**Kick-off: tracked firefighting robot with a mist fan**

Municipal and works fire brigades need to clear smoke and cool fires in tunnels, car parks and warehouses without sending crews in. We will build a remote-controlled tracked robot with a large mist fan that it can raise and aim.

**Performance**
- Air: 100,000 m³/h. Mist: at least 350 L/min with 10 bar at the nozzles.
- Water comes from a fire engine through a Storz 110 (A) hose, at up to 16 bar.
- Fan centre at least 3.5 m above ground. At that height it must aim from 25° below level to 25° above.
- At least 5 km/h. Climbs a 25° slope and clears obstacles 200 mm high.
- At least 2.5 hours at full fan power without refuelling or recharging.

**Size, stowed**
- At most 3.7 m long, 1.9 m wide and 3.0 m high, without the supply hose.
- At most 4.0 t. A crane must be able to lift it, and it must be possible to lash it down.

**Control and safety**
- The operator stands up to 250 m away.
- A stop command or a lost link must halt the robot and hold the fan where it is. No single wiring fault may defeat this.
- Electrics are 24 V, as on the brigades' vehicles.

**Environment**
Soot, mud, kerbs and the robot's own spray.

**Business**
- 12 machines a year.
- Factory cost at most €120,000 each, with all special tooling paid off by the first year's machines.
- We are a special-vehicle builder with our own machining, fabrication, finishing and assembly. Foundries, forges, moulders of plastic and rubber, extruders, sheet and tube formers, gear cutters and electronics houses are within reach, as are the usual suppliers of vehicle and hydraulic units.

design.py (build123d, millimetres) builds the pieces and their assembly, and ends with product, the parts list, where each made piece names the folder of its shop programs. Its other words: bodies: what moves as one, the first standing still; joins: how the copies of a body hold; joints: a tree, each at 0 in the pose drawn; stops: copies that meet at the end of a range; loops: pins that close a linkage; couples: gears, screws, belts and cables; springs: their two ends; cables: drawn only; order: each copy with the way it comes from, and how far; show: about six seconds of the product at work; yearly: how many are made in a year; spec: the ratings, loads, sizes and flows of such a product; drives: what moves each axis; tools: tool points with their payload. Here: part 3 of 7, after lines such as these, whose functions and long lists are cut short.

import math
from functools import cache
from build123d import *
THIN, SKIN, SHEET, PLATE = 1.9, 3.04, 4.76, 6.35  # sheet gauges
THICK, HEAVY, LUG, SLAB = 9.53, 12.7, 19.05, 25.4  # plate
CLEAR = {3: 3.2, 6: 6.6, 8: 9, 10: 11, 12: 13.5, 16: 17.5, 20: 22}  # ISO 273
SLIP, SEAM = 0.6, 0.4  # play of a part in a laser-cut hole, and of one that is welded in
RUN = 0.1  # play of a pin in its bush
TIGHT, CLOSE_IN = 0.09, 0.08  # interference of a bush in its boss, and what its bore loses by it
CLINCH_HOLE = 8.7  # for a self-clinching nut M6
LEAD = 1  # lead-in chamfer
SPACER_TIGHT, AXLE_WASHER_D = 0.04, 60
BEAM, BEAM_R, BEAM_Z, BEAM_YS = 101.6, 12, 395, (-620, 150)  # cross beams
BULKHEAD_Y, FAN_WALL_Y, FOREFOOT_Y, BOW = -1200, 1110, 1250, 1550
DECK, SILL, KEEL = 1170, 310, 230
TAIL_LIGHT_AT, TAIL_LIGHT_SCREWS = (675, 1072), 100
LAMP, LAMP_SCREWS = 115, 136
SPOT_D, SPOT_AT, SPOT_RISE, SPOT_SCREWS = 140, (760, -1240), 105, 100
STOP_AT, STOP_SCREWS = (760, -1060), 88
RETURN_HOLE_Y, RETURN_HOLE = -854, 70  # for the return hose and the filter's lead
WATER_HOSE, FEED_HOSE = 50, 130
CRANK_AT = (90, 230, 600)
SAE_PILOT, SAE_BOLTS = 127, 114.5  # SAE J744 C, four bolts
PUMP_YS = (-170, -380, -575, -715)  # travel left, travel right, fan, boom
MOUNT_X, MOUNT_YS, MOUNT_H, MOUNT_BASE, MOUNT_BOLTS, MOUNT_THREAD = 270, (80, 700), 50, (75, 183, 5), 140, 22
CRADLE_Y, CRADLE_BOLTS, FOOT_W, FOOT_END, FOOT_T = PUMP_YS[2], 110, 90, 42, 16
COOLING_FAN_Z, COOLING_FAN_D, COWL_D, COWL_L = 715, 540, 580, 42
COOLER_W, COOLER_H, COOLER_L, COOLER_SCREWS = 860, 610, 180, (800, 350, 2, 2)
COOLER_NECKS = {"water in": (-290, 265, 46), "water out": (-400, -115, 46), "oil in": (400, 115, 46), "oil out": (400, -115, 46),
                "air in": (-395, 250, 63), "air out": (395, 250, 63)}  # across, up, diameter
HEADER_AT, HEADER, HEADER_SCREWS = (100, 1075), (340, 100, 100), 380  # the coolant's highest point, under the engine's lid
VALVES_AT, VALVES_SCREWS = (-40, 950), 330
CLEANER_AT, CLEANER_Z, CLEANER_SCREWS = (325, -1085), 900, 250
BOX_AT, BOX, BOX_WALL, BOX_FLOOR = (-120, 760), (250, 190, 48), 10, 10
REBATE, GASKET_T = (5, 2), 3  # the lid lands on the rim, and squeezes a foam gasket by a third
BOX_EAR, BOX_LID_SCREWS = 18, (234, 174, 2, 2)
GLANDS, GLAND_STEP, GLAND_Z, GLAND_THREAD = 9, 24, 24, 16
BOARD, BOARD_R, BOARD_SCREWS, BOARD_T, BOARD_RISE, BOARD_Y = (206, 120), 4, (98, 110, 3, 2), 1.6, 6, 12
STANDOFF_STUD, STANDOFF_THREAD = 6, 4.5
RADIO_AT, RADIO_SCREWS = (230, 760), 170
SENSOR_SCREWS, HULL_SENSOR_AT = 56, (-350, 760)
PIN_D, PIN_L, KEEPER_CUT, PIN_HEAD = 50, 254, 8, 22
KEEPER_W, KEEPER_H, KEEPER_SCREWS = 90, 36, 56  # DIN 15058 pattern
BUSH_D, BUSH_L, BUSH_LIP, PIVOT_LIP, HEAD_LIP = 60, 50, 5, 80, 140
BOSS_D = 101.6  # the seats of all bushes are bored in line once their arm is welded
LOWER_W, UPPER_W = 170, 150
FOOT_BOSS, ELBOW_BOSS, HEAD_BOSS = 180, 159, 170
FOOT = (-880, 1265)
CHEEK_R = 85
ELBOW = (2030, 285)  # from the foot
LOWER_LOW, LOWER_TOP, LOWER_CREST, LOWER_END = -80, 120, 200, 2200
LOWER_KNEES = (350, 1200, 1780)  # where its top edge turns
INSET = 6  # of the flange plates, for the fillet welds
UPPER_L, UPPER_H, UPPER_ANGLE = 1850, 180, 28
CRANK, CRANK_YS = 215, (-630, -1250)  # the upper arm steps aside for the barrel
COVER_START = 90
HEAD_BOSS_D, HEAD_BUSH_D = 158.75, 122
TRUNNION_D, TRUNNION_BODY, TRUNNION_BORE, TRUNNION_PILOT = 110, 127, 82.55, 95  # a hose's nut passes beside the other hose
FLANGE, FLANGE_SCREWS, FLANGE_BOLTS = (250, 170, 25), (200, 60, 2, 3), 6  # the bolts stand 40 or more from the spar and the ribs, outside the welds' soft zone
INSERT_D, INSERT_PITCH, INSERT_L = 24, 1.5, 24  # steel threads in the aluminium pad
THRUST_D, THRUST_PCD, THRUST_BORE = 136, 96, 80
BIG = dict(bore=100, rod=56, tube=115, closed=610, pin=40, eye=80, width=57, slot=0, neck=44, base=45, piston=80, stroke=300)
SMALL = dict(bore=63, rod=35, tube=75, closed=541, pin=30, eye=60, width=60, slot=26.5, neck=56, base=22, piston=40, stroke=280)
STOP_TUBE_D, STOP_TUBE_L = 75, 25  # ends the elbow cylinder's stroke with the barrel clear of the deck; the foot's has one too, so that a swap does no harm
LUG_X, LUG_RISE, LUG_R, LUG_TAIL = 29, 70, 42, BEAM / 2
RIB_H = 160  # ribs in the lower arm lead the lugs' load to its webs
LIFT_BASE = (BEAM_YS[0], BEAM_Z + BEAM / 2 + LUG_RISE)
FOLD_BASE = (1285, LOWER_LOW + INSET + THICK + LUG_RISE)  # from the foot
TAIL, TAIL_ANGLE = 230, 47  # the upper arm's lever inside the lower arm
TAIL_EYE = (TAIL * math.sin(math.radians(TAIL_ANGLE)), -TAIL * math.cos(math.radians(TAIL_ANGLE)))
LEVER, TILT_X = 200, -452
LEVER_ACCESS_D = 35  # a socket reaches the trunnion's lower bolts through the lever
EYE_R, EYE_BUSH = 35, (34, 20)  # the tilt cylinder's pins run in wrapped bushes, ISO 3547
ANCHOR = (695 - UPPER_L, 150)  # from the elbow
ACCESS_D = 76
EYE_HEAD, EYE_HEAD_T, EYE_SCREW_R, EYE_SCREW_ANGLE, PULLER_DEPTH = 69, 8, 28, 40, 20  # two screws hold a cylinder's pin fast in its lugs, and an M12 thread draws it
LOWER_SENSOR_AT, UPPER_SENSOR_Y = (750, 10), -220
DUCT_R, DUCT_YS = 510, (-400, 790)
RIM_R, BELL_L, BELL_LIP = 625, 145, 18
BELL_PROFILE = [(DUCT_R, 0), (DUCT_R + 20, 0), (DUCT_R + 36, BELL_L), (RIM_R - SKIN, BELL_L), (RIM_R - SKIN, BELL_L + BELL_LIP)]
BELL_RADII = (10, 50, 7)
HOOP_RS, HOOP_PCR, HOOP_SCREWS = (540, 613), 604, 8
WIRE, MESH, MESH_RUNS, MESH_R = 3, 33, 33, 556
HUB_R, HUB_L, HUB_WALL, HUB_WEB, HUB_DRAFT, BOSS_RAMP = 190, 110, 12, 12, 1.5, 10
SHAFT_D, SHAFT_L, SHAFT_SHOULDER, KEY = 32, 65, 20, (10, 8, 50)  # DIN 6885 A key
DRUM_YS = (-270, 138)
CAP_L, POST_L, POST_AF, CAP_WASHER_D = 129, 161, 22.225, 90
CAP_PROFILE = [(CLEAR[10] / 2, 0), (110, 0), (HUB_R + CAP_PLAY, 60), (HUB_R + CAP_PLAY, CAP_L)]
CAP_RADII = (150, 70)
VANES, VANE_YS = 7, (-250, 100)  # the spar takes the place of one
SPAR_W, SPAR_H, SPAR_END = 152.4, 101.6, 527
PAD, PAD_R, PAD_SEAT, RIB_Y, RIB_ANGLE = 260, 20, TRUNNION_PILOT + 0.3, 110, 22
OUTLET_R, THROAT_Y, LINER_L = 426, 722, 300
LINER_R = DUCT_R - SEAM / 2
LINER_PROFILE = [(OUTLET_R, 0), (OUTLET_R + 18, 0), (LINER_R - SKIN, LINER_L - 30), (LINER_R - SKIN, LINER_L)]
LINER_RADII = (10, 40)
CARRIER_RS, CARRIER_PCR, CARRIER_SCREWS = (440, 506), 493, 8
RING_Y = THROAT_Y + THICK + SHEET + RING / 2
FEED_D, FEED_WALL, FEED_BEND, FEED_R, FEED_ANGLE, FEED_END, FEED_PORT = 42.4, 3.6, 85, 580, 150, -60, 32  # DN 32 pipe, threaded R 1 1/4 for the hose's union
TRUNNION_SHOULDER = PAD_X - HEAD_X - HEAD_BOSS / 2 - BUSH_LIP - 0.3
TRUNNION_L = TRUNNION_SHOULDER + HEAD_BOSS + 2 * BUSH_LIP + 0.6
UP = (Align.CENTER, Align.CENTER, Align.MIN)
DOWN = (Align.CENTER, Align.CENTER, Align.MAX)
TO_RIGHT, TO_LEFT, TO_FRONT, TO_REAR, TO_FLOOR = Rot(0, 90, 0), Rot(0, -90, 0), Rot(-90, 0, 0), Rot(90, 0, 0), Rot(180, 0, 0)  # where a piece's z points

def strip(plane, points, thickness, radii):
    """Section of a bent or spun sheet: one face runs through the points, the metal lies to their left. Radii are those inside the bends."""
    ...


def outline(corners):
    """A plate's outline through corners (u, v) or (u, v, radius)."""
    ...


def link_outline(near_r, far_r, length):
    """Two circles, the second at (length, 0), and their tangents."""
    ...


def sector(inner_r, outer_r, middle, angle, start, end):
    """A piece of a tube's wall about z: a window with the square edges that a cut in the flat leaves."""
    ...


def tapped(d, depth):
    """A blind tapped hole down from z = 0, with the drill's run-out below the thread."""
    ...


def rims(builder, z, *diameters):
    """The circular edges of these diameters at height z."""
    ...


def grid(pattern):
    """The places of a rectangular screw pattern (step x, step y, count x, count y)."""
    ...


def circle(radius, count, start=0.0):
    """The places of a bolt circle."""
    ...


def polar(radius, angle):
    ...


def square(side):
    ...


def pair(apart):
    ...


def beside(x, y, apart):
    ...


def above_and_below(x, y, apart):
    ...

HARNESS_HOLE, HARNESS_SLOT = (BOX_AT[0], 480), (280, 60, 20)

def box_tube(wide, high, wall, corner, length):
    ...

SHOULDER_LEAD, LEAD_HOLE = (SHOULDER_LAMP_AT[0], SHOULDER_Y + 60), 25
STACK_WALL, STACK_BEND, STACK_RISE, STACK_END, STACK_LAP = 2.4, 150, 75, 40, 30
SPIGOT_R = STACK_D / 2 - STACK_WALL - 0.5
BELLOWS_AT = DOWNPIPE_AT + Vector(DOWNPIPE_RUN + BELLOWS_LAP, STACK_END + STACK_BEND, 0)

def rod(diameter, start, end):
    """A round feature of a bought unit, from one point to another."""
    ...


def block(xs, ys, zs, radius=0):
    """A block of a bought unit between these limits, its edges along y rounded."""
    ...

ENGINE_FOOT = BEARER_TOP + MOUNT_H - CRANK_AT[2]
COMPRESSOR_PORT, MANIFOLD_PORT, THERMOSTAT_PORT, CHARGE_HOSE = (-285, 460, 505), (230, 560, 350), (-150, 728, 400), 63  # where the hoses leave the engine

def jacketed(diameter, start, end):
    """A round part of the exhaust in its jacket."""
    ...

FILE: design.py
@cache
def make_engine():
    """Four-cylinder turbo diesel with SAE 3 bell housing and elastic coupling; the origin is on the crank, in the pump's flange face."""
    fan_z = COOLING_FAN_Z - CRANK_AT[2]
    with BuildPart() as engine:
        with BuildSketch():
            Polygon((0, 0), (110, 0), (215, 60), (225, 60), (225, 130), (0, 130), align=None)
        revolve(axis=Axis.Y)
        add(block((-150, 150), (129, 780), (-130, 270), 40))  # crankcase
        add(block((-125, 125), (200, 740), (-290, -120), 45))  # sump
        add(block((-130, 130), (140, 770), (260, 390), 12))  # head
        add(block((-90, 90), (160, 750), (380, 465), 30))  # rocker cover
        add(rod(56, (0, 680, 460), (0, 680, 490)))  # oil cap
        for y in MOUNT_YS:
            add(block((-MOUNT_X - FOOT_END, MOUNT_X + FOOT_END), (y - FOOT_W / 2, y + FOOT_W / 2), (ENGINE_FOOT, ENGINE_FOOT + FOOT_T)))
            add(block((-MOUNT_X + 35, MOUNT_X - 35), (y - 12, y + 12), (ENGINE_FOOT, ENGINE_FOOT + 90), 20))
        add(jacketed(64, (-165, 230, 320), (-165, 690, 320)))  # exhaust manifold
        add([jacketed(48, (-120, y, 320), (-165, y, 320)) for y in (260, 390, 530, 660)])
        add([jacketed(150, (-225, 470, 385), (-225, 540, 385)), rod(70, (-225, 330, 385), (-225, 540, 385)), rod(140, (-225, 370, 385), (-225, 425, 385))])  # turbocharger
        mouth = BELLOWS_AT - Vector(CRANK_AT)
        add([jacketed(70, (-225, 540, 385), (-225, 580, 385)), jacketed(60, (-225, 560, 385), (-225, mouth.Y, mouth.Z)),
             rod(2 * SPIGOT_R, (-190, mouth.Y, mouth.Z), mouth - Vector(STACK_LAP, 0, 0))])  # its outlet elbow
        add(block((125, 190), (200, 720), (290, 370), 20))  # inlet manifold
        for root, port in (((-225, 398, 385), COMPRESSOR_PORT), ((160, 498, 330), MANIFOLD_PORT)):  # charge air, out to its cooler and back
            add([rod(50, root, (port[0], root[1], port[2])), rod(CHARGE_HOSE, (port[0], root[1] - 32, port[2]), port)])
        add(rod(38, (-85, *THERMOSTAT_PORT[1:]), THERMOSTAT_PORT))
        add([rod(130, (190, 560, 150), (190, 765, 150)), rod(70, (190, 760, 150), (190, 810, 150))])  # alternator
        add([rod(110, (-190, 270, 60), (-190, 500, 60)), rod(56, (-195, 290, 135), (-195, 420, 135))])  # starter
        add([rod(96, (190, 330, -20), (190, 330, 140)), rod(80, (180, 450, 20), (180, 450, 170))])  # oil and fuel filters
        add([rod(d, (0, 770, z), (0, 815, z)) for d, z in ((130, 0), (90, fan_z), (100, 220))])  # pulleys
        add([rod(50, (0, 810, fan_z), (0, 840, fan_z)), rod(170, (0, 830, fan_z), (0, 880, fan_z))])
        with Locations([Pos(0, 855, fan_z) * Rot(0, 40 * k, 0) * Rot(30, 0, 0) * Rot(90, 0, 0) for k in range(9)]):
            Box(COOLING_FAN_D / 2 - 3, 90, 5, align=(Align.MIN, Align.CENTER, Align.CENTER))  # cooling fan
        add(block((120, 175), (160, 270), (60, 220), 6))  # engine controller
        add(block((140, 200), (160, 260), (-20, 50), 6))  # its 30 A fuse, and the relays of starter and glow plugs
        with Locations([(x, y, ENGINE_FOOT + FOOT_T) for x in (-MOUNT_X, MOUNT_X) for y in MOUNT_YS]):
            Hole(CLEAR[16] / 2, FOOT_T)
        with Locations(TO_REAR):
            Hole(SAE_PILOT / 2 + 0.03, 14)
            Hole(SHAFT_D / 2 + 0.05, 60)
            with Locations(square(SAE_BOLTS)):
                Hole(12 / 2, 26)
    return engine.part


@cache
def make_engine_mount():
    """Its steel hood hooks under the base's rim: overload, rebound and shear end on stops, and the pack stays on if the rubber tears."""
    wide, long, base = MOUNT_BASE
    with BuildPart() as mount:
        with BuildSketch():
            RectangleRounded(wide, long, 25)
            with Locations(above_and_below(0, 0, MOUNT_BOLTS)):
                Circle(CLEAR[12] / 2, mode=Mode.SUBTRACT)
        extrude(amount=base)
        with BuildSketch(Plane.XY.offset(base)):
            RectangleRounded(wide - 4, 104, 20)
        extrude(amount=MOUNT_H - base, taper=10)
        with Locations((0, 0, MOUNT_H)):
            Hole(16 / 2, MOUNT_THREAD)
    return mount.part


PUMP_XS, PUMP_TOP = (-35, 35), 125


@cache
def make_pump_stack():
    with BuildPart() as pumps:
        add([rod(SAE_PILOT, (0, 12, 0), (0, -5, 0)), rod(SHAFT_D, (0, 56, 0), (0, 0, 0)), rod(116, (0, -10, 0), (0, -760, 0))])
        add(block((-75, 75), (-20, 0), (-75, 75), 16))
        for y, long, half in zip(PUMP_YS, (190, 190, 160, 80), (98, 98, 88, 66)):
            add(block((-half, half), (y - long / 2, y + long / 2), (-half, half), 28))
            add([rod(36, (x, y, 40), (x, y, PUMP_TOP)) for x in PUMP_XS[:1 if y == PUMP_YS[3] else 2]])  # pressure ports
        add([rod(44, (60, y, -20), (150, y, -20)) for y in PUMP_YS[:3]])  # swash-plate solenoids
        add(rod(46, (0, PUMP_YS[3], 0), (100, PUMP_YS[3], 0)))  # suction port
        add(block((-CRADLE_BOLTS / 2 - 20, CRADLE_BOLTS / 2 + 20), (CRADLE_Y - 30, CRADLE_Y + 30), (ENGINE_FOOT + LUG, -60)))  # support pad
        with Locations([Pos(u, CRADLE_Y, ENGINE_FOOT + LUG) * TO_FLOOR for u, _ in pair(CRADLE_BOLTS)]):
            add(tapped(12, 24), mode=Mode.SUBTRACT)
        with Locations(Pos(0, -20, 0) * TO_REAR):
            with Locations(square(SAE_BOLTS)):
                Hole(CLEAR[12] / 2, 20)
    return pumps.part


@cache
def make_cooler():
    """Radiator, charge-air cooler and oil cooler behind one cowl; the origin is in the middle of the coolers' face, on the fan wall."""
    fan_x = CRANK_AT[0]
    with BuildPart() as cooler:
        add(block((-COOLER_W / 2, COOLER_W / 2), (0, COOLER_L), (-COOLER_H / 2, COOLER_H / 2), 14))
        with Locations([(0, COOLER_L, z) for _, z in grid((0, 30, 1, 19))]):
            Box(COOLER_W - 100, 16, 14, mode=Mode.SUBTRACT)  # fins
        add(rod(COWL_D, (fan_x, -COWL_L, 0), (fan_x, 0, 0)))
        add(rod(COWL_D - 10, (fan_x, -COWL_L, 0), (fan_x, 60, 0)), mode=Mode.SUBTRACT)
        add([rod(d, (x, -COWL_L, z), (x, 5, z)) for x, z, d in COOLER_NECKS.values()])
        with Locations([Pos(x, 0, z) * TO_REAR for x, z in grid(COOLER_SCREWS)]):
            add(tapped(10, 20), mode=Mode.SUBTRACT)
    return cooler.part


@cache
def make_header_tank():
    """y = 0 on the fan wall. Its cap fills the circuit; the vents of radiator and engine end in it."""
    wide, deep, high = HEADER
    with BuildPart() as tank:
        add(block((-wide / 2, wide / 2), (-deep, 0), (-high / 2, high / 2), 16))
        add(block((-HEADER_SCREWS / 2 - 14, HEADER_SCREWS / 2 + 14), (-5, 0), (-25, 25), 8))
        with Locations((0, -deep / 2, high / 2)):
            Cylinder(20, 12, align=UP)
            with Locations((0, 0, 12)):
                Cylinder(30, 14, align=UP)  # pressure cap
        with Locations([Pos(u, -5, 0) * TO_REAR for u, _ in pair(HEADER_SCREWS)]):
            Hole(CLEAR[8] / 2, 5)
    return tank.part


VALVE_XS = (-110, -40, 30, 100)  # lift, elbow, tilt, inlet
VALVE_FACE, VALVE_ZS = 130, (-28, 28)


@cache
def make_valve_block():
    """Three proportional sections and an inlet section; y = 0 on the bulkhead."""
    with BuildPart() as valves:
        add(block((-VALVES_SCREWS / 2 - 15, VALVES_SCREWS / 2 + 15), (0, 8), (-40, 40), 8))
        for x in VALVE_XS:
            add(block((x - 33, x + 33), (5, 110), (-60, 60), 6))
            add(rod(44, (x, 60, -115), (x, 60, 115)))  # solenoids
            add([rod(22, (x, 100, z), (x, VALVE_FACE, z)) for z in VALVE_ZS])  # ports
        with Locations([Pos(u, 8, 0) * TO_FRONT for u, _ in pair(VALVES_SCREWS)]):
            Hole(CLEAR[8] / 2, 8)
    return valves.part


@cache
def make_air_cleaner():
    back = BULKHEAD_Y + PLATE - CLEANER_AT[1]
    with BuildPart() as cleaner:
        Cylinder(100, 400)
        fillet(cleaner.edges().filter_by(GeomType.CIRCLE), 20)
        add(block((-CLEANER_SCREWS / 2 - 14, CLEANER_SCREWS / 2 + 14), (back, back + 5), (-40, 40), 8))
        add(block((-50, 50), (back, -60), (-40, 40)))
        Cylinder(35, DECK + 20 - CLEANER_Z, align=UP)
        add(rod(70, (0, 0, 120), (0, 135, 120)))
        with BuildSketch(Plane.XZ):  # rain cap
            add(outline([(0, DECK + 15 - CLEANER_Z), (56, DECK + 15 - CLEANER_Z), (56, DECK + 47 - CLEANER_Z, 28), (0, DECK + 47 - CLEANER_Z)]))
        revolve(axis=Axis.Z)
        with Locations([Pos(u, back + 5, 0) * TO_FRONT for u, _ in pair(CLEANER_SCREWS)]):
            Hole(CLEAR[6] / 2, 5)
    return cleaner.part


EAR_T = 4


def footed(wide, long, apart):
    """The foot plate of a small unit, with its two screw holes along x."""
    with BuildPart() as foot:
        with BuildSketch():
            RectangleRounded(wide, long, 7)
            with Locations(pair(apart)):
                Circle(CLEAR[6] / 2, mode=Mode.SUBTRACT)
        extrude(amount=EAR_T)
    return foot.part


@cache
def make_lamp_body():
    with BuildPart() as lamp:
        add(footed(LAMP_SCREWS + 18, 44, LAMP_SCREWS))
        with BuildSketch(Plane.XY.offset(EAR_T)):
            RectangleRounded(LAMP - 45, LAMP - 45, 14)
        with BuildSketch(Plane.XY.offset(34)):
            RectangleRounded(LAMP + 4, LAMP + 4, 24)
        loft()
        with BuildSketch(Plane.XY.offset(34)):
            RectangleRounded(LAMP + 4, LAMP + 4, 24)
        extrude(amount=22)
    return lamp.part


@cache
def make_lamp_lens():
    with BuildPart() as lens:
        with BuildSketch(Plane.XY.offset(56)):
            RectangleRounded(LAMP - 6, LAMP - 6, 20)
        extrude(amount=6)
        fillet(lens.edges().group_by(Axis.Z)[-1], 4)
    return lens.part


@cache
def make_spot_body():
    with BuildPart() as lamp:
        add(footed(SPOT_SCREWS + 20, 50, SPOT_SCREWS))
        Box(60, 36, SPOT_RISE - SPOT_D / 2 + 14, align=UP)
        with BuildSketch(Plane.XY.offset(SPOT_RISE)):
            add(outline([(0, -26), (SPOT_D / 2 + 4, -26), (SPOT_D / 2 + 4, 50, 55), (0, 50)]))
        revolve(axis=Axis((0, 0, SPOT_RISE), (0, 1, 0)))
    return lamp.part


@cache
def make_spot_lens():
    with BuildPart() as lens:
        with Locations(Pos(0, -26, SPOT_RISE) * TO_REAR):
            Cylinder(SPOT_D / 2 - 14, 7, align=UP)
        fillet(lens.edges().group_by(Axis.Y)[0], 6)
    return lens.part


@cache
def make_tail_light():
    with BuildPart() as light:
        add(footed(TAIL_LIGHT_SCREWS + 20, 32, TAIL_LIGHT_SCREWS))
        with BuildSketch():
            RectangleRounded(TAIL_LIGHT_SCREWS - 18, 28, 8)
        extrude(amount=16)
        fillet(light.edges().group_by(Axis.Z)[-1], 5)
    return light.part


def switch_box():
    with BuildPart() as case:
        add(footed(STOP_SCREWS + 18, 40, STOP_SCREWS))
        with BuildSketch():
            RectangleRounded(68, 68, 8)
        extrude(amount=50)
    return case.part


@cache
def make_stop_box():
    return switch_box()


@cache
def make_stop_button():
    with BuildPart() as button:
        with Locations((0, 0, 50)):
            Cylinder(14, 22, align=UP)
        with Locations((0, 0, 70)):
            Cylinder(20, 19, align=UP)
        fillet(rims(button, 89, 40), 9)
    return button.part


@cache
def make_isolator():
    return switch_box()


@cache
def make_isolator_key():
    with BuildPart() as key:
        with Locations((0, 0, 50)):
            Cylinder(24, 10, align=UP)
            Box(56, 12, 30, align=UP)
    return key.part


@cache
def make_antenna():
    with BuildPart() as antenna:
        Cylinder(6 / 2, 12, align=DOWN)
        Cylinder(13, 24, align=UP)
        Cylinder(5, 170, align=UP)
        fillet(rims(antenna, 170, 10), 4)
    return antenna.part


@cache
def make_radio():
    with BuildPart() as radio:
        add(footed(RADIO_SCREWS + 20, 60, RADIO_SCREWS))
        with BuildSketch():
            RectangleRounded(RADIO_SCREWS - 26, 180, 12)
        extrude(amount=70)
        add([rod(18, (x, -80, 35), (x, -105, 35)) for x in (-35, 35)])  # bus and aerial sockets
    return radio.part


@cache
def make_angle_sensor():
    with BuildPart() as sensor:
        add(footed(SENSOR_SCREWS + 16, 36, SENSOR_SCREWS))
        with BuildSketch():
            RectangleRounded(40, 50, 6)
        extrude(amount=20)
    return sensor.part


# ---------------------------------------------------------------- control box: z = 0 on the bulkhead, y up
def box_ears():
    return grid((BOX[0] + BOX_EAR, BOX[1] - 60, 2, 2))


def gland_xs():
    return [u for u, _ in grid((GLAND_STEP, 0, GLANDS, 1))]


BOX_ROOM = (BOX[0] - 2 * BOX_WALL, BOX[1] - 2 * BOX_WALL)
BOX_EAR_T, BOX_ROOM_R = 8, 32


def room_outline(beyond):
    """Width, length and corner radius of an outline so far outside the box's room."""
    return BOX_ROOM[0] + 2 * beyond, BOX_ROOM[1] + 2 * beyond, BOX_ROOM_R + beyond


@cache
def make_control_box():
    with BuildPart() as box:
        with BuildSketch():
            Rectangle(BOX[0] + 2 * BOX_EAR, BOX[1])
            with Locations(box_ears()):
                Circle(CLEAR[6] / 2, mode=Mode.SUBTRACT)
        extrude(amount=BOX_EAR_T)
        Box(*BOX, align=UP)
        for floor, beyond in ((BOX_FLOOR, 0), (BOX[2] - REBATE[1], REBATE[0])):
            with BuildSketch(Plane.XY.offset(floor)):
                RectangleRounded(*room_outline(beyond))
            extrude(amount=BOX[2], mode=Mode.SUBTRACT)
        with Locations([(u, v, BOX[2]) for u, v in grid(BOX_LID_SCREWS)]):
            add(tapped(6, 12), mode=Mode.SUBTRACT)
        with Locations([(u, v + BOARD_Y, BOX_FLOOR) for u, v in grid(BOARD_SCREWS)]):
            add(tapped(3, STANDOFF_STUD + 1), mode=Mode.SUBTRACT)
        with Locations([Pos(x, -BOX[1] / 2, GLAND_Z) * TO_REAR for x in gland_xs()]):
            Hole(GLAND_THREAD / 2, BOX_WALL + 9)
    return box.part


@cache
def make_box_gasket():
    with BuildPart() as gasket:
        with BuildSketch():
            RectangleRounded(*room_outline(REBATE[0] - 0.3))
            RectangleRounded(*room_outline(0), mode=Mode.SUBTRACT)
        extrude(amount=GASKET_T)
    return gasket.part


@cache
def make_box_lid():
    with BuildPart() as plate:
        with BuildSketch():
            RectangleRounded(BOX[0], BOX[1], 4)
            with Locations(grid(BOX_LID_SCREWS)):
                Circle(CLEAR[6] / 2, mode=Mode.SUBTRACT)
        extrude(amount=PLATE)
    return plate.part


@cache
def make_driver_board():
    with BuildPart() as board:
        with BuildSketch():
            RectangleRounded(*BOARD, BOARD_R)
            with Locations(grid(BOARD_SCREWS)):
                Circle(CLEAR[3] / 2, mode=Mode.SUBTRACT)
        extrude(amount=BOARD_T)
    return board.part


@cache
def make_standoff():
    with BuildPart() as post:
        with BuildSketch():
            RegularPolygon(5.5 / 2, 6, major_radius=False)
        extrude(amount=BOARD_RISE)
        Cylinder(3 / 2, STANDOFF_STUD, align=DOWN)
        with Locations((0, 0, BOARD_RISE)):
            Hole(3 / 2, STANDOFF_THREAD)
    return post.part


@cache
def make_gland():
    with BuildPart() as gland:
        with BuildSketch():
            RegularPolygon(19 / 2, 6, major_radius=False, rotation=30)
        extrude(amount=6)
        Cylinder(9, 23, align=UP)
        fillet(rims(gland, 23, 18), 3)
        Cylinder(GLAND_THREAD / 2, 7, align=DOWN)
        Hole(5.2)
    return gland.part


# ---------------------------------------------------------------- standard fasteners
HEX = {6: (10, 4), 8: (13, 5.3), 10: (16, 6.4), 12: (18, 7.5), 16: (24, 10), 20: (30, 12.5)}  # across flats, height


def shank(d, length):
    with BuildPart() as stem:
        Cylinder(d / 2, length, align=DOWN)
        chamfer(stem.edges().group_by(Axis.Z)[0], 0.12 * min(d, 5))
    return stem.part


@cache
def make_hex_bolt(d, length):
    """ISO 4017"""
    flats, high = HEX[d]
    with BuildPart() as bolt:
        with BuildSketch():
            RegularPolygon(flats / 2, 6, major_radius=False)
        extrude(amount=high)
        add(shank(d, length))
    return bolt.part


@cache
def make_cap_screw(d, length):
    """ISO 4762"""
    head, key = {6: (10, 5), 8: (13, 6)}[d]
    with BuildPart() as screw:
        Cylinder(head / 2, d, align=UP)
        with BuildSketch(Plane.XY.offset(d)):
            RegularPolygon(key / 2, 6, major_radius=False)
        extrude(amount=-0.55 * d, mode=Mode.SUBTRACT)
        add(shank(d, length))
    return screw.part


@cache
def make_button_screw(d, length):
    """ISO 7380"""
    head, key = {3: (5.7, 2), 6: (10.5, 4), 8: (14, 5), 10: (17.5, 6)}[d]
    high = 0.55 * d
    with BuildPart() as screw:
        with BuildSketch(Plane.XZ):
            Polygon((0, 0), (head / 2, 0), (head / 2, 0.2 * high), (0.4 * head, 0.65 * high), (0.62 * key, high), (0, high), align=None)
        revolve(axis=Axis.Z)
        with BuildSketch(Plane.XY.offset(high)):
            RegularPolygon(key / 2, 6, major_radius=False)
        extrude(amount=-0.6 * high, mode=Mode.SUBTRACT)
        add(shank(d, length))
    return screw.part


@cache
def make_set_screw(d, length):
    """ISO 4026"""
    with BuildPart() as screw:
        add(shank(d, length))
        with BuildSketch():
            RegularPolygon(d / 4, 6, major_radius=False)
        extrude(amount=-0.39 * length, mode=Mode.SUBTRACT)
    return screw.part


@cache
def make_thumb_screw():
    with BuildPart() as screw:
        with Locations((0, 0, 15)):
            Cylinder(12, 5, align=DOWN)
            with PolarLocations(12, 36):
                Box(0.6, 0.6, 5, rotation=(0, 0, 45), align=DOWN, mode=Mode.SUBTRACT)
        Cylinder(6, 15, align=UP)
        add(shank(6, 30))
    return screw.part


@cache
def make_nut(d, high):
    """ISO 4032 and ISO 4035"""
    with BuildPart() as nut:
        with BuildSketch():
            RegularPolygon(HEX[d][0] / 2, 6, major_radius=False)
            Circle(d / 2, mode=Mode.SUBTRACT)
        extrude(amount=high)
    return nut.part


@cache
def make_locking_nut(d):
    """ISO 7040, with a nylon insert"""
    hexagon, high = {6: (5.2, 7), 8: (6.8, 9.2)}[d]
    with BuildPart() as nut:
        add(make_nut(d, hexagon))
        with Locations((0, 0, hexagon)):
            Cone(0.47 * HEX[d][0], 0.4 * HEX[d][0], high - hexagon, align=UP)
        Hole(d / 2)
    return nut.part


@cache
def make_clinch_nut():
    with BuildPart() as nut:
        Cylinder(11 / 2, 4, align=UP)
        Cylinder(CLINCH_HOLE / 2, 0.9, align=DOWN)
        Hole(6 / 2)
    return nut.part


# DIN 471 30 x 1.5: groove, thickness, height of the lugs, width opposite the gap, plier holes, gap between the lugs
CIRCLIP = (28.6, 1.5, 5, 3.5, 2, 4.2)


@cache
def make_circlip():
    groove, thickness, lug, back, hole, gap = CIRCLIP
    inner, across = groove / 2, gap / 2 + hole
    with BuildPart() as ring:
        with BuildSketch() as flat:
            with Locations((0, 0.2 * back)):
                Circle(inner + 0.8 * back)  # off centre: the ring thins toward its lugs
            with Locations(beside(0, -0.6 * inner, 2 * across)):
                Rectangle(2 * hole, inner + lug, align=(Align.CENTER, Align.MAX))
            Circle(inner + lug, mode=Mode.INTERSECT)
            Circle(inner, mode=Mode.SUBTRACT)
            Rectangle(gap, inner + 2 * lug, align=(Align.CENTER, Align.MAX), mode=Mode.SUBTRACT)
            fillet(flat.vertices(), 0.15 * back)
            with Locations(beside(0, -math.sqrt((inner + lug - hole) ** 2 - across ** 2), 2 * across)):
                Circle(hole / 2, mode=Mode.SUBTRACT)
        extrude(amount=thickness)
    return ring.part


@cache
def make_grease_nipple():
    """DIN 71412 A, M8 x 1"""
    with BuildPart() as nipple:
        add(shank(8, 5.5))
        with BuildSketch():
            RegularPolygon(9 / 2, 6, major_radius=False, rotation=30)
        extrude(amount=3)
        with BuildSketch(Plane.XZ):
            Polygon((0, 3), (3, 3), (2.45, 4.4), (2.45, 5.8), (3.25, 6.8), (3.25, 7.9), (1.6, 10.5), (0, 10.5), align=None)
        revolve(axis=Axis.Z)
        with Locations((0, 0, -5.5)):
            Cylinder(1.25, 8.5, align=UP, mode=Mode.SUBTRACT)
    return nipple.part


# ================================================================ boom
def keeper_places(y, z):
    return beside(y, z + PIN_D / 2 - KEEPER_CUT + KEEPER_H / 2 + 5, KEEPER_SCREWS)


@cache
def make_pedestal_cheek():
    low, wall, under = BEAM_Z + BEAM / 2, BULKHEAD_Y + PLATE, DECK - PLATE
    (y, z), front = FOOT, LIFT_BASE[0] + 80
    with BuildPart() as cheek:
        with BuildSketch(Plane.YZ):
            add(outline([(wall, low), (front, low), (front, low + 160, 100), (y + 190, under - 60, 200), (y + 70, z + CHEEK_R, 80), (y - 65, z + CHEEK_R, 80), (y - 130, under, 12),
                         (wall, under)]))
            with Locations(FOOT):
                Circle(PIN_D / 2, mode=Mode.SUBTRACT)
            with Locations(keeper_places(*FOOT)):
                Circle(10 / 2, mode=Mode.SUBTRACT)
            with Locations(LIFT_BASE):
                Circle(ACCESS_D / 2, mode=Mode.SUBTRACT)
            with Locations((y - 90, 820)):
                RectangleRounded(300, 480, 80, mode=Mode.SUBTRACT)  # hoses pass here
        extrude(amount=LUG / 2, both=True)
    return cheek.part


def eye_screw_places(toward):
    """Round a cylinder's pin, on the side where its lug has most metal."""
    return [polar(EYE_SCREW_R, toward + side * EYE_SCREW_ANGLE) for side in (-1, 1)]


@cache
def make_cylinder_lug():
    """The origin is on the pin; the cylinder lies toward +y."""
    with BuildPart() as lug:
        with BuildSketch(Plane.YZ):
            add(outline([(-LUG_TAIL, -LUG_RISE), (LUG_R, -LUG_RISE), (LUG_R, LUG_R, LUG_R - 2), (-LUG_TAIL, LUG_R)]))
            Circle(BIG["pin"] / 2, mode=Mode.SUBTRACT)
            with Locations(eye_screw_places(-90)):
                Circle(6 / 2, mode=Mode.SUBTRACT)
        extrude(amount=LUG / 2, both=True)
    return lug.part


def cylinder_eye(size, way):
    """An eye or fork on the origin; its neck runs along z."""
    with BuildPart() as end:
        with BuildSketch(Plane.YZ):
            Circle(size["eye"] / 2)
            with Locations((0, way * size["neck"] / 2)):
                Rectangle(0.8 * size["eye"], size["neck"] + 2)
            Circle(size["pin"] / 2, mode=Mode.SUBTRACT)
        extrude(amount=size["width"] / 2, both=True)
        if size["slot"]:
            Box(size["slot"], 2 * size["eye"], 2 * size["neck"] - 14, mode=Mode.SUBTRACT)
    return end.part


VALVE_BLOCK, SENSOR_PLUG = (60, 46, 80), (28, 8)


def port_place(size, side):
    """Where a hose leaves the counterbalance valve, which sits on the barrel's -y side."""
    return side * 15, -size["tube"] / 2 - VALVE_BLOCK[1] + 10, size["neck"] + 20 + VALVE_BLOCK[2] / 2


def cylinder_barrel(size):
    """Along z from its pin."""
    front, chamber = size["closed"] - size["neck"] - 12, size["piston"] + size["stroke"]
    with BuildPart() as barrel:
        with Locations((0, 0, size["neck"])):
            Cylinder(size["tube"] / 2, front - size["neck"], align=UP)
        chamfer(barrel.edges().filter_by(GeomType.CIRCLE), 2)
        add(cylinder_eye(size, 1))
        _, face, middle = port_place(size, 0)
        with Locations((0, face + VALVE_BLOCK[1] / 2, middle)):
            Box(*VALVE_BLOCK)
        add(rod(12, (0, -size["tube"] / 2 - 4, middle), (0, -size["tube"] / 2 - 4, size["neck"] + size["base"] + chamber)))  # pipe to the rod side
        add(rod(14, (0, face + 5, middle - SENSOR_PLUG[0]), (0, face - SENSOR_PLUG[1], middle - SENSOR_PLUG[0])))  # plug of the stroke sensor
        with Locations((0, 0, size["neck"] + size["base"])):
            Cylinder(size["bore"] / 2, chamber, align=UP, mode=Mode.SUBTRACT)
            Cylinder(size["rod"] / 2 + 0.05, front, align=UP, mode=Mode.SUBTRACT)
    return barrel.part


def cylinder_rod(size):
    """The origin is on its pin; the piston lies toward -z."""
    tail = size["neck"] + size["base"] - size["closed"]
    with BuildPart() as ram:
        with Locations((0, 0, tail)):
            Cylinder(size["bore"] / 2 - 0.05, size["piston"], align=UP)
            Cylinder(size["rod"] / 2, -tail - size["neck"], align=UP)
        add(cylinder_eye(size, -1))
    return ram.part


@cache
def make_boom_cylinder():
    return cylinder_barrel(BIG)


@cache
def make_boom_rod():
    return cylinder_rod(BIG)

@cache
def make_stop_tube():
    """The cylinder's maker shrinks it on the rod, against the piston; the origin is on the rod's pin."""
    with BuildPart() as tube:
        with BuildSketch(Plane.XY.offset(BIG["neck"] + BIG["base"] + BIG["piston"] - BIG["closed"])):
            Circle(STOP_TUBE_D / 2)
            Circle((BIG["rod"] - SPACER_TIGHT) / 2, mode=Mode.SUBTRACT)
        extrude(amount=STOP_TUBE_L)
    return tube.part


@cache
def make_tilt_cylinder():
    return cylinder_barrel(SMALL)


@cache
def make_tilt_rod():
    return cylinder_rod(SMALL)


EYE_GRIP, FORK_GRIP = 2 * (LUG_X + LUG), SMALL["width"]
CLIP_PLAY, CLIP_END, PIN_FLANGE = 0.8, 6, 5
EYE_PIN_L, FORK_PIN_L = EYE_GRIP + 3 * LEAD, FORK_GRIP + CLIP_PLAY + CIRCLIP[1] + CLIP_END


@cache
def make_eye_pin():
    """z = 0 under the head. It goes in and comes out from the open side; only the bush in the cylinder's eye turns on it."""
    shank_d = BIG["pin"] - RUN
    with BuildPart() as pin:
        Cylinder(EYE_HEAD / 2, EYE_HEAD_T, align=UP)
        Cylinder(shank_d / 2, EYE_PIN_L, align=DOWN)
        chamfer(rims(pin, -EYE_PIN_L, shank_d), 2 * LEAD)
        chamfer(rims(pin, EYE_HEAD_T, EYE_HEAD), LEAD / 2)
        with Locations((0, 0, EYE_HEAD_T)):
            add(tapped(12, PULLER_DEPTH), mode=Mode.SUBTRACT)
            with Locations(eye_screw_places(0)):
                Hole(CLEAR[6] / 2, EYE_HEAD_T)
    return pin.part


@cache
def make_fork_pin():
    """z = 0 under the head; a DIN 471 groove lies beyond the grip."""
    d, (groove, thickness) = SMALL["pin"], CIRCLIP[:2]
    with BuildPart() as pin:
        Cylinder(d / 2 + 4, PIN_FLANGE, align=UP)
        Cylinder((d - RUN) / 2, FORK_PIN_L, align=DOWN)
        chamfer(rims(pin, -FORK_PIN_L, d - RUN) + rims(pin, PIN_FLANGE, d + 8), LEAD)
        with BuildSketch(Plane.XY.offset(-FORK_GRIP - CLIP_PLAY)):
            Circle(d)
            Circle(groove / 2, mode=Mode.SUBTRACT)
        extrude(amount=-thickness - 0.1, mode=Mode.SUBTRACT)
    return pin.part


KEEPER_SLOT = THICK + 0.5


@cache
def make_pivot_pin():
    """Along x; x = 0 on the cheek's outer face, where the keeper plate enters its slot."""
    with BuildPart() as pin:
        with Locations(Pos(PIN_HEAD, 0, 0) * TO_LEFT):
            Cylinder((PIN_D - RUN) / 2, PIN_L, align=UP)
        chamfer(pin.edges().filter_by(GeomType.CIRCLE), 2 * LEAD)
        with Locations((THICK / 2, 0, PIN_D / 2 - KEEPER_CUT)):
            Box(KEEPER_SLOT, PIN_D, PIN_D, align=UP, mode=Mode.SUBTRACT)
    return pin.part


@cache
def make_keeper():
    with BuildPart() as keeper:
        with BuildSketch(Plane.YZ):
            with Locations((0, PIN_D / 2 - KEEPER_CUT + 0.2)):
                RectangleRounded(KEEPER_W, KEEPER_H + 4, 5, align=(Align.CENTER, Align.MIN))
            with Locations(keeper_places(0, 0)):
                Circle(CLEAR[10] / 2, mode=Mode.SUBTRACT)
        extrude(amount=THICK)
    return keeper.part


def flanged_bush(bore, outside, lip):
    with BuildPart() as bush:
        Cylinder(lip / 2, BUSH_LIP, align=UP)
        Cylinder((outside + TIGHT) / 2, BUSH_L, align=DOWN)
        Hole((bore + CLOSE_IN) / 2)
        chamfer(rims(bush, -BUSH_L, outside + TIGHT) + rims(bush, BUSH_LIP, bore + CLOSE_IN), LEAD)
    return bush.part


@cache
def make_pivot_bush():
    return flanged_bush(PIN_D, BUSH_D, PIVOT_LIP)


@cache
def make_head_bush():
    return flanged_bush(TRUNNION_D, HEAD_BUSH_D, HEAD_LIP)


def boss(outside, seat, length):
    """A thick tube, bored through for two bushes; grease fills the room between them through a tapped hole on +x."""
    with BuildPart() as tube:
        Cylinder(outside / 2, length)
        Hole(seat / 2)
        chamfer(rims(tube, length / 2, outside, seat) + rims(tube, -length / 2, outside, seat), LEAD)
        with Locations(Pos(outside / 2, 0, 0) * TO_RIGHT):
            Hole(8 / 2, (outside - seat) / 2 + 2)
    return tube.part


@cache
def make_foot_boss():
    return boss(BOSS_D, BUSH_D, FOOT_BOSS)


@cache
def make_elbow_boss():
    return boss(BOSS_D, BUSH_D, ELBOW_BOSS)


@cache
def make_head_boss():
    return boss(HEAD_BOSS_D, HEAD_BUSH_D, HEAD_BOSS)


# ---------------------------------------------------------------- lower arm: the origin is on the foot's axis
LOWER_IN = LOWER_W / 2 - PLATE
FOLD_EYE = (ELBOW[0] + TAIL * math.sin(math.radians(TAIL_ANGLE - UPPER_ANGLE)), ELBOW[1] - TAIL * math.cos(math.radians(TAIL_ANGLE - UPPER_ANGLE)))


def lower_top_line(inset):
    return [(0, -LOWER_LOW - inset), (LOWER_KNEES[0], LOWER_TOP - inset), (LOWER_KNEES[1], LOWER_TOP - inset), (LOWER_KNEES[2], LOWER_CREST - inset)]


@cache
def make_lower_web():
    top = lower_top_line(0)
    with BuildPart() as web:
        with BuildSketch(Plane.YZ):
            add(outline([(LOWER_LOW, LOWER_LOW, 75), (LOWER_END - 90, LOWER_LOW, 60), (LOWER_END, 40, 60), (LOWER_END - 60, 170, 20), (top[3][0] + 110, 170, 20), (*top[3], 20),
                         (*top[2], 20), (*top[1], 20), (LOWER_LOW, top[0][1] - 9, 68)]))
            Circle((BOSS_D + SEAM) / 2, mode=Mode.SUBTRACT)
            with Locations(FOLD_BASE, FOLD_EYE):
                Circle(ACCESS_D / 2, mode=Mode.SUBTRACT)  # the elbow cylinder's pins go in here
            with Locations(beside(*LOWER_SENSOR_AT, SENSOR_SCREWS)):
                Circle(6 / 2, mode=Mode.SUBTRACT)
        extrude(amount=PLATE / 2, both=True)
    return web.part


@cache
def make_lower_sole():
    with BuildPart() as sole:
        with BuildSketch():
            Rectangle(2 * LOWER_IN, LOWER_END - 120, align=(Align.CENTER, Align.MIN))
            with Locations((0, 900)):
                Circle(8, mode=Mode.SUBTRACT)  # drain
        extrude(amount=THICK)
    return sole.part


@cache
def make_arm_rib():
    with BuildPart() as rib:
        with BuildSketch(Plane.XZ):
            Rectangle(2 * LOWER_IN, RIB_H, align=(Align.CENTER, Align.MIN))
            Circle(14, mode=Mode.SUBTRACT)  # water runs through
        extrude(amount=LUG / 2, both=True)
    return rib.part


VALVE_WINDOW, BACK_MOUTH_R = (140, 90, 1380), 60  # length, width and place; a round mouth eases the ends of the back's welds


@cache
def make_lower_back():
    with BuildPart() as back:
        extrude(strip(Plane.YZ, lower_top_line(INSET)[::-1], PLATE, 12), amount=LOWER_IN, both=True)
        (y0, z0), (y1, z1) = lower_top_line(INSET)[2:]
        slope = math.degrees(math.atan2(z1 - z0, y1 - y0))
        with BuildSketch(Plane(Pos(0, y0, z0) * Rot(slope, 0, 0) * Pos(0, VALVE_WINDOW[2] - y0, 0))):
            SlotOverall(*VALVE_WINDOW[:2], rotation=90)  # over the elbow cylinder's valve
            with Locations((0, y0 + math.hypot(y1 - y0, z1 - z0) - VALVE_WINDOW[2])):
                Circle(BACK_MOUTH_R)
        extrude(amount=-PLATE, mode=Mode.SUBTRACT)
    return back.part


@cache
def make_elbow_cheek():
    """Its tail doubles the web to its full height, and leads the elbow's side load into the closed box"""
    (y, z), low = ELBOW, LOWER_LOW + 12
    with BuildPart() as cheek:
        with BuildSketch(Plane.YZ):
            add(outline([(y - 420, low, 20), (y + 80, low, 50), (y + 160, 40, 50), (y + 75, z + CHEEK_R, 80), (y - 60, z + CHEEK_R, 80), (y - 205, 196, 60), (y - 420, 166, 30)]))
            with Locations(ELBOW):
                Circle(PIN_D / 2, mode=Mode.SUBTRACT)
            with Locations(keeper_places(*ELBOW)):
                Circle(10 / 2, mode=Mode.SUBTRACT)
            with Locations(FOLD_EYE):
                Circle(ACCESS_D / 2, mode=Mode.SUBTRACT)
        extrude(amount=LUG / 2, both=True)
    return cheek.part


REST_H = FOOT[1] + LOWER_LOW + INSET - DECK


@cache
def make_boom_rest():
    with BuildPart() as rest:
        Cylinder(30, REST_H, align=UP)
        Cylinder(8 / 2, 20, align=DOWN)
    return rest.part


OIL_SLOT, GUIDE_FOOT, GUIDE_RISE = (152, 36, 12), (156, 8), 34
GUIDE_SCREWS, GUIDE_THREAD, GUIDE_W, GUIDE_CAP_H = 168, 15, 184, 28


@cache
def make_oil_guide():
    """Stands across an arm. The hoses, with their fittings on, are laid in from above, and slide in it under a screwed cap."""
    with BuildPart() as guide:
        with BuildSketch(Plane.XZ):
            Rectangle(*GUIDE_FOOT, align=(Align.CENTER, Align.MIN))
            with Locations((0, GUIDE_RISE)):
                Rectangle(GUIDE_W, GUIDE_RISE - GUIDE_FOOT[1], align=(Align.CENTER, Align.MAX))
                RectangleRounded(*OIL_SLOT, mode=Mode.SUBTRACT)
        extrude(amount=HEAVY / 2, both=True)
        with Locations([(u, 0, GUIDE_RISE) for u, _ in pair(GUIDE_SCREWS)]):
            add(tapped(6, GUIDE_THREAD), mode=Mode.SUBTRACT)
    return guide.part


@cache
def make_guide_cap():
    with BuildPart() as cap:
        with BuildSketch(Plane.XZ):
            Rectangle(GUIDE_W, GUIDE_CAP_H, align=(Align.CENTER, Align.MIN))
            RectangleRounded(*OIL_SLOT, mode=Mode.SUBTRACT)
        extrude(amount=HEAVY / 2, both=True)
        with Locations([(u, 0, GUIDE_CAP_H) for u, _ in pair(GUIDE_SCREWS)]):
            Hole(CLEAR[6] / 2, GUIDE_CAP_H)
    return cap.part


EYE_RISE, EYE_D = 46, WATER_HOSE + 12


@cache
def make_water_guide():
    with BuildPart() as guide:
        with BuildSketch(Plane.XZ):
            add(outline([(-42, 0), (42, 0), (42, EYE_RISE + 42, 40), (-42, EYE_RISE + 42, 40)]))
            with Locations((0, EYE_RISE)):
                Circle(EYE_D / 2, mode=Mode.SUBTRACT)
        extrude(amount=PLATE / 2, both=True)
    return guide.part


def edge_trim(wide, high, radius, panel):
    """A strip that lines a slot in a plate, which lies evenly about z = 0."""
    with BuildPart() as trim:
        for beyond, thickness, mode in ((2.5, panel + 3, Mode.ADD), (2.5, panel, Mode.SUBTRACT), (0, panel, Mode.ADD), (-2, panel + 3, Mode.SUBTRACT)):
            with BuildSketch():
                RectangleRounded(wide + 2 * beyond, high + 2 * beyond, radius + beyond)
            extrude(amount=thickness / 2, both=True, mode=mode)
    return trim.part


@cache
def make_guide_trim():
    return edge_trim(*OIL_SLOT, HEAVY)


@cache
def make_harness_trim():
    return edge_trim(*HARNESS_SLOT, PLATE)


def grommet(hole, bore, panel, lip):
    """Sits in a panel that lies evenly about z = 0."""
    with BuildPart() as ring:
        Cylinder(hole / 2, panel)
        with Locations([(0, 0, side * (panel + lip) / 2) for side in SIDES]):
            Cylinder(hole / 2 + lip, lip)
        Hole(bore / 2)
        fillet([edge for side in SIDES for edge in rims(ring, side * (panel / 2 + lip), bore, hole + 2 * lip)], lip / 2)
    return ring.part


@cache
def make_hose_grommet():
    return grommet(EYE_D, WATER_HOSE + 5, PLATE, 3)


@cache
def make_lead_grommet():
    return grommet(LEAD_HOLE, 19, SKIN, 2.5)


@cache
def make_roof_grommet():
    return grommet(RETURN_HOLE, RETURN_HOLE - 7, SKIN, 3)


@cache
def make_trunnion_sleeve():
    """Snaps in behind the thrust ring; z = 0 on the ring's inner face."""
    neck, bore = THRUST_BORE / 2 - 0.1, THRUST_BORE / 2 - 1.5
    with BuildPart() as sleeve:
        with BuildSketch(Plane.XZ):
            Polygon((bore, -4), (neck - 0.4, -4), (neck + 0.7, -0.8), (neck + 0.7, -0.2), (neck, -0.2), (neck, PLATE), (neck + 3, PLATE), (neck + 3, PLATE + 1.5),
                    (bore + 1, PLATE + 1.5), (bore, PLATE + 0.5), align=None)
        revolve(axis=Axis.Z)
        with Locations((0, 0, PLATE - 1)):
            with PolarLocations(neck, 8):
                Box(6, 2, PLATE + 4, align=DOWN, mode=Mode.SUBTRACT)
    return sleeve.part


# ---------------------------------------------------------------- upper arm: the origin is on the elbow's axis, the head toward -y
def crank_line(x, start, beyond):
    return [(x, start), (x, CRANK_YS[0]), (x - CRANK, CRANK_YS[1]), (x - CRANK, -UPPER_L - beyond)]


@cache
def make_upper_web():
    """Both sides of the arm; x = 0 on its left face."""
    half = UPPER_H / 2
    with BuildPart() as web:
        extrude(strip(Plane.XY, crank_line(0, half - 0.5, half - 0.5), PLATE, 12), amount=half, both=True)
        ends = web.edges().filter_by(Axis.X).group_by(Axis.Y)
        fillet(ends[0] + ends[-1], half - 0.5)
        with BuildSketch(Plane.YZ.offset(PLATE)):
            Circle((BOSS_D + SEAM) / 2)
            with Locations((-UPPER_L, 0)):
                Circle((HEAD_BOSS_D + SEAM) / 2)
            with Locations(beside(UPPER_SENSOR_Y, 0, SENSOR_SCREWS)):
                Circle(6 / 2)
        extrude(amount=-CRANK - PLATE, mode=Mode.SUBTRACT)
    return web.part


@cache
def make_upper_flange():
    """Top and bottom of the arm."""
    half = UPPER_W / 2 + INSET
    left, right = crank_line(-half, -COVER_START, 0), crank_line(half, -COVER_START, 0)
    with BuildPart() as flange:
        with BuildSketch():
            add(outline([(*corner, 8) if corner[1] > -UPPER_L else corner for corner in left + right[::-1]]))
        extrude(amount=PLATE)
    return flange.part


CAP_ZS, CAP_WINDOW = (-UPPER_W / 2 - INSET, UPPER_W / 2 + INSET), (0, 20, -16, 16)


@cache
def make_head_cap():
    with BuildPart() as cap:
        add(sector(UPPER_H / 2, UPPER_H / 2 + PLATE, 0, 180, *CAP_ZS))
        add(sector(UPPER_H / 2 - 1, UPPER_H / 2 + PLATE + 1, *CAP_WINDOW), mode=Mode.SUBTRACT)  # the grease gun reaches the nipple
    return cap.part


@cache
def make_tail_plate():
    half = UPPER_H / 2
    with BuildPart() as plate:
        with BuildSketch(Plane.YZ):
            with Locations(Rot(0, 0, TAIL_ANGLE - 90)):
                add(link_outline(half - 4, LUG_R, TAIL))
            Polygon((0, half - 4), (-COVER_START, half), (-260, half), (-260, -half), (-COVER_START, -half), (30, -half), align=None)
            Circle((BOSS_D + SEAM) / 2, mode=Mode.SUBTRACT)
            with Locations(TAIL_EYE):
                Circle(BIG["pin"] / 2, mode=Mode.SUBTRACT)
                with Locations(eye_screw_places(TAIL_ANGLE + 90)):
                    Circle(6 / 2, mode=Mode.SUBTRACT)
        extrude(amount=LUG / 2, both=True)
    return plate.part


@cache
def make_tilt_anchor():
    """Its foot crosses the arm's crank, and stands on a web at each end."""
    top, (y, z) = UPPER_H / 2 + PLATE, ANCHOR
    with BuildPart() as anchor:
        with BuildSketch(Plane.YZ):
            add(outline([(y - EYE_R, z - EYE_R, EYE_R - 2), (y + 60, z - EYE_R, 30), (y + 90, top), (y + 500, top), (y + 500, top + 16, 10), (y + 150, z + EYE_R, 100),
                         (y - EYE_R, z + EYE_R, EYE_R - 2)]))
            with Locations(ANCHOR):
                Circle(EYE_BUSH[0] / 2, mode=Mode.SUBTRACT)
        extrude(amount=SLAB / 2, both=True)
    return anchor.part


@cache
def make_eye_bush():
    with BuildPart() as bush:
        Cylinder(EYE_BUSH[0] / 2, EYE_BUSH[1])
        Hole(SMALL["pin"] / 2)
        chamfer(bush.edges().filter_by(GeomType.CIRCLE), 0.4)
    return bush.part


# ---------------------------------------------------------------- trunnion: z = 0 on the barrel's pad, and points to the arm
PILOT_L, JOURNAL = 8, TRUNNION_D - 1.5 * RUN


@cache
def make_trunnion():
    with BuildPart() as trunnion:
        with BuildSketch(Plane.XZ):
            Polygon((TRUNNION_BORE / 2, -PILOT_L), (TRUNNION_PILOT / 2, -PILOT_L), (TRUNNION_PILOT / 2, LUG), (TRUNNION_BODY / 2, LUG), (TRUNNION_BODY / 2, TRUNNION_SHOULDER),
                    (JOURNAL / 2, TRUNNION_SHOULDER), (JOURNAL / 2, TRUNNION_L), (TRUNNION_BORE / 2, TRUNNION_L), align=None)
        revolve(axis=Axis.Z)
        chamfer(rims(trunnion, TRUNNION_L, JOURNAL) + rims(trunnion, -PILOT_L, TRUNNION_PILOT), LEAD)
        with Locations([(u, v, TRUNNION_L) for u, v in circle(THRUST_PCD / 2, 6)]):
            add(tapped(6, 14), mode=Mode.SUBTRACT)
    return trunnion.part


@cache
def make_trunnion_flange():
    with BuildPart() as flange:
        with BuildSketch():
            RectangleRounded(*FLANGE)
            Circle((TRUNNION_PILOT + SEAM) / 2, mode=Mode.SUBTRACT)
            with Locations(grid(FLANGE_SCREWS)):
                Circle(CLEAR[16] / 2, mode=Mode.SUBTRACT)
        extrude(amount=LUG)
    return flange.part


@cache
def make_tilt_lever():
    with BuildPart() as lever:
        with BuildSketch(Plane.YZ):
            Circle(82)
            add(outline([(-80, 0), (-108, -105, 40), (-48, -LEVER - EYE_R, 50), (EYE_R, -LEVER - EYE_R, EYE_R - 1), (EYE_R, 18 - LEVER, 25), (12, 62 - LEVER, 30), (74, -30)]))  # hollowed where the cylinder swings
            Circle((TRUNNION_BODY + SEAM) / 2, mode=Mode.SUBTRACT)
            with Locations([(y, -FLANGE_SCREWS[0] / 2) for y in (0, -FLANGE_SCREWS[1])]):
                Circle(LEVER_ACCESS_D / 2, mode=Mode.SUBTRACT)
            with Locations((0, -LEVER)):
                Circle(EYE_BUSH[0] / 2, mode=Mode.SUBTRACT)
        extrude(amount=SLAB / 2, both=True)
    return lever.part


@cache
def make_thrust_ring():
    with BuildPart() as ring:
        with BuildSketch():
            Circle(THRUST_D / 2)
            Circle(THRUST_BORE / 2, mode=Mode.SUBTRACT)
            with Locations(circle(THRUST_PCD / 2, 6)):
                Circle(CLEAR[6] / 2, mode=Mode.SUBTRACT)
        extrude(amount=PLATE)
    return ring.part


# ================================================================ fan head: z runs with the air, -x toward the arm
DUCT_OUT = DUCT_R + SHEET


def spar_window(radius):
    return 180, 2 * math.degrees(math.asin((SPAR_H + SEAM) / 2 / radius)), -SPAR_W / 2, SPAR_W / 2 + SEAM


FEED_NOTCH = (FEED_ANGLE, 2 * math.degrees(math.asin((FEED_D / 2 + 4) / DUCT_R)), RING_Y - FEED_D / 2 - 9, DUCT_YS[1])


@cache
def make_right_casing():
    with BuildPart() as shell:
        add(sector(DUCT_R, DUCT_OUT, 0, 180, *DUCT_YS))
    return shell.part


@cache
def make_left_casing():
    with BuildPart() as shell:
        add(sector(DUCT_R, DUCT_OUT, 180, 180, *DUCT_YS))
        add([sector(DUCT_R - 1, DUCT_OUT + 1, *cut) for cut in (spar_window(DUCT_R), FEED_NOTCH)], mode=Mode.SUBTRACT)
    return shell.part


def spun(profile, thickness, radii):
    """A shell whose inside follows the mandrel's profile."""
    with BuildPart() as shell:
        revolve(strip(Plane.XZ, profile[::-1], thickness, radii[::-1]), axis=Axis.Z)
    return shell.part


@cache
def make_bell():
    with BuildPart() as bell:
        add(spun(BELL_PROFILE, SKIN, BELL_RADII))
        with Locations([(u, v, BELL_L) for u, v in circle(HOOP_PCR, HOOP_SCREWS, 22.5)]):
            Hole(CLEAR[6] / 2, SKIN)
    return bell.part


@cache
def make_liner():
    return spun(LINER_PROFILE, SKIN, LINER_RADII)


@cache
def make_hub_cap():
    return spun(CAP_PROFILE, THIN, CAP_RADII)


@cache
def make_cap_washer():
    with BuildPart() as disc:
        Cylinder(CAP_WASHER_D / 2, SKIN, align=UP)
        Hole(CLEAR[10] / 2)
    return disc.part


@cache
def make_drum():
    with BuildPart() as drum:
        with Locations((0, 0, DRUM_YS[0])):
            Cylinder(HUB_R, DRUM_YS[1] - DRUM_YS[0], align=UP)
        Hole(HUB_R - SHEET)
        add(sector(HUB_R - SHEET - 1, HUB_R + 1, *spar_window(HUB_R - SHEET)), mode=Mode.SUBTRACT)
    return drum.part


@cache
def make_vane():
    root, tip = HUB_R, DUCT_R - 0.05
    with BuildPart() as vane:
        with BuildSketch(Plane.XZ):
            Polygon((root, VANE_YS[0]), (tip, VANE_YS[0] + 40), (tip, VANE_YS[1] + 120), (root, VANE_YS[1]), align=None)
        extrude(amount=SHEET / 2, both=True)
    return vane.part


SPAR_START = HUB_R - 22


@cache
def make_spar():
    return box_tube(SPAR_H, SPAR_W, PLATE, BEAM_R, SPAR_END - SPAR_START)


@cache
def make_pad():
    with BuildPart() as pad:
        with BuildSketch():
            RectangleRounded(PAD, PAD, PAD_R)
            Circle(PAD_SEAT / 2, mode=Mode.SUBTRACT)
            with Locations(grid(FLANGE_SCREWS)):
                Circle(INSERT_D / 2, mode=Mode.SUBTRACT)
        extrude(amount=SLAB)
    return pad.part


@cache
def make_pad_insert():
    """Set with sealant, which keeps the spray from between steel and aluminium; z = 0 on its outer end."""
    with BuildPart() as insert:
        Cylinder(INSERT_D / 2, INSERT_L, align=DOWN)
        chamfer(insert.edges().filter_by(GeomType.CIRCLE), LEAD)
        Hole(16 / 2)
    return insert.part


@cache
def make_pad_rib():
    tip = polar(DUCT_OUT + 8, 180 - RIB_ANGLE)
    with BuildPart() as rib:
        with BuildSketch():
            Polygon((-SPAR_END, PAD / 2), tip, (tip[0] + 30, tip[1] - 12), (tip[0] + 30, 12 - tip[1]), (tip[0], -tip[1]), (-SPAR_END, -PAD / 2), align=None)
            Circle(DUCT_OUT, mode=Mode.SUBTRACT)
        extrude(amount=HEAVY / 2, both=True)
    return rib.part


@cache
def make_pipe_stay():
    with BuildPart() as stay:
        with BuildSketch():
            add(outline([(DUCT_R - 20, -60), (FEED_R + 34, -30, 25), (FEED_R + 34, 30, 25), (DUCT_R - 20, 60)]))
            Circle(DUCT_OUT, mode=Mode.SUBTRACT)
            with Locations((FEED_R, 0)):
                Circle(FEED_D / 2 + 1, mode=Mode.SUBTRACT)
        extrude(amount=HEAVY)
    return stay.part


MOTOR_PLATE_R = HUB_R - SHEET - SEAM / 2
HEAD_SENSOR = Rot(0, 0, 45) * Pos(0, 140)


@cache
def make_motor_plate():
    with BuildPart() as plate:
        with BuildSketch():
            Circle(MOTOR_PLATE_R)
            Circle(SAE_PILOT / 2 + 0.02, mode=Mode.SUBTRACT)
            with Locations(square(SAE_BOLTS)):
                Circle(CLEAR[12] / 2, mode=Mode.SUBTRACT)
            with Locations(circle(135, 4)):
                Circle(25, mode=Mode.SUBTRACT)  # air and drain
            with Locations([(HEAD_SENSOR * Pos(u, 0)).position for u, _ in pair(SENSOR_SCREWS)]):
                Circle(6 / 2, mode=Mode.SUBTRACT)
        extrude(amount=LUG)
    return plate.part


def flat_ring(radii, thickness, screws, hole):
    with BuildPart() as ring:
        with BuildSketch():
            Circle(radii[1])
            Circle(radii[0], mode=Mode.SUBTRACT)
            with Locations(screws):
                Circle(hole / 2, mode=Mode.SUBTRACT)
        extrude(amount=thickness)
    return ring.part


CARRIER_PLACES, HOOP_PLACES = circle(CARRIER_PCR, CARRIER_SCREWS), circle(HOOP_PCR, HOOP_SCREWS, 22.5)


@cache
def make_throat_ring():
    return flat_ring((OUTLET_R, LINER_R), THICK, CARRIER_PLACES, 8)


@cache
def make_ring_carrier():
    return flat_ring(CARRIER_RS, SHEET, CARRIER_PLACES, CLEAR[8])


@cache
def make_guard_hoop():
    return flat_ring(HOOP_RS, SKIN, HOOP_PLACES, CLEAR[6])


def mesh_runs():
    """The guard's wire goes to and fro: y of each run, and x where it ends."""
    ys = [v for _, v in grid((0, MESH, 1, MESH_RUNS))]
    reach = [round(math.sqrt((MESH_R - MESH / 2) ** 2 - min(abs(y + MESH / 2), ys[-1] - MESH / 2) ** 2)) for y in ys]
    return [(y, x * (-1) ** k) for k, (y, x) in enumerate(zip(ys, reach))]
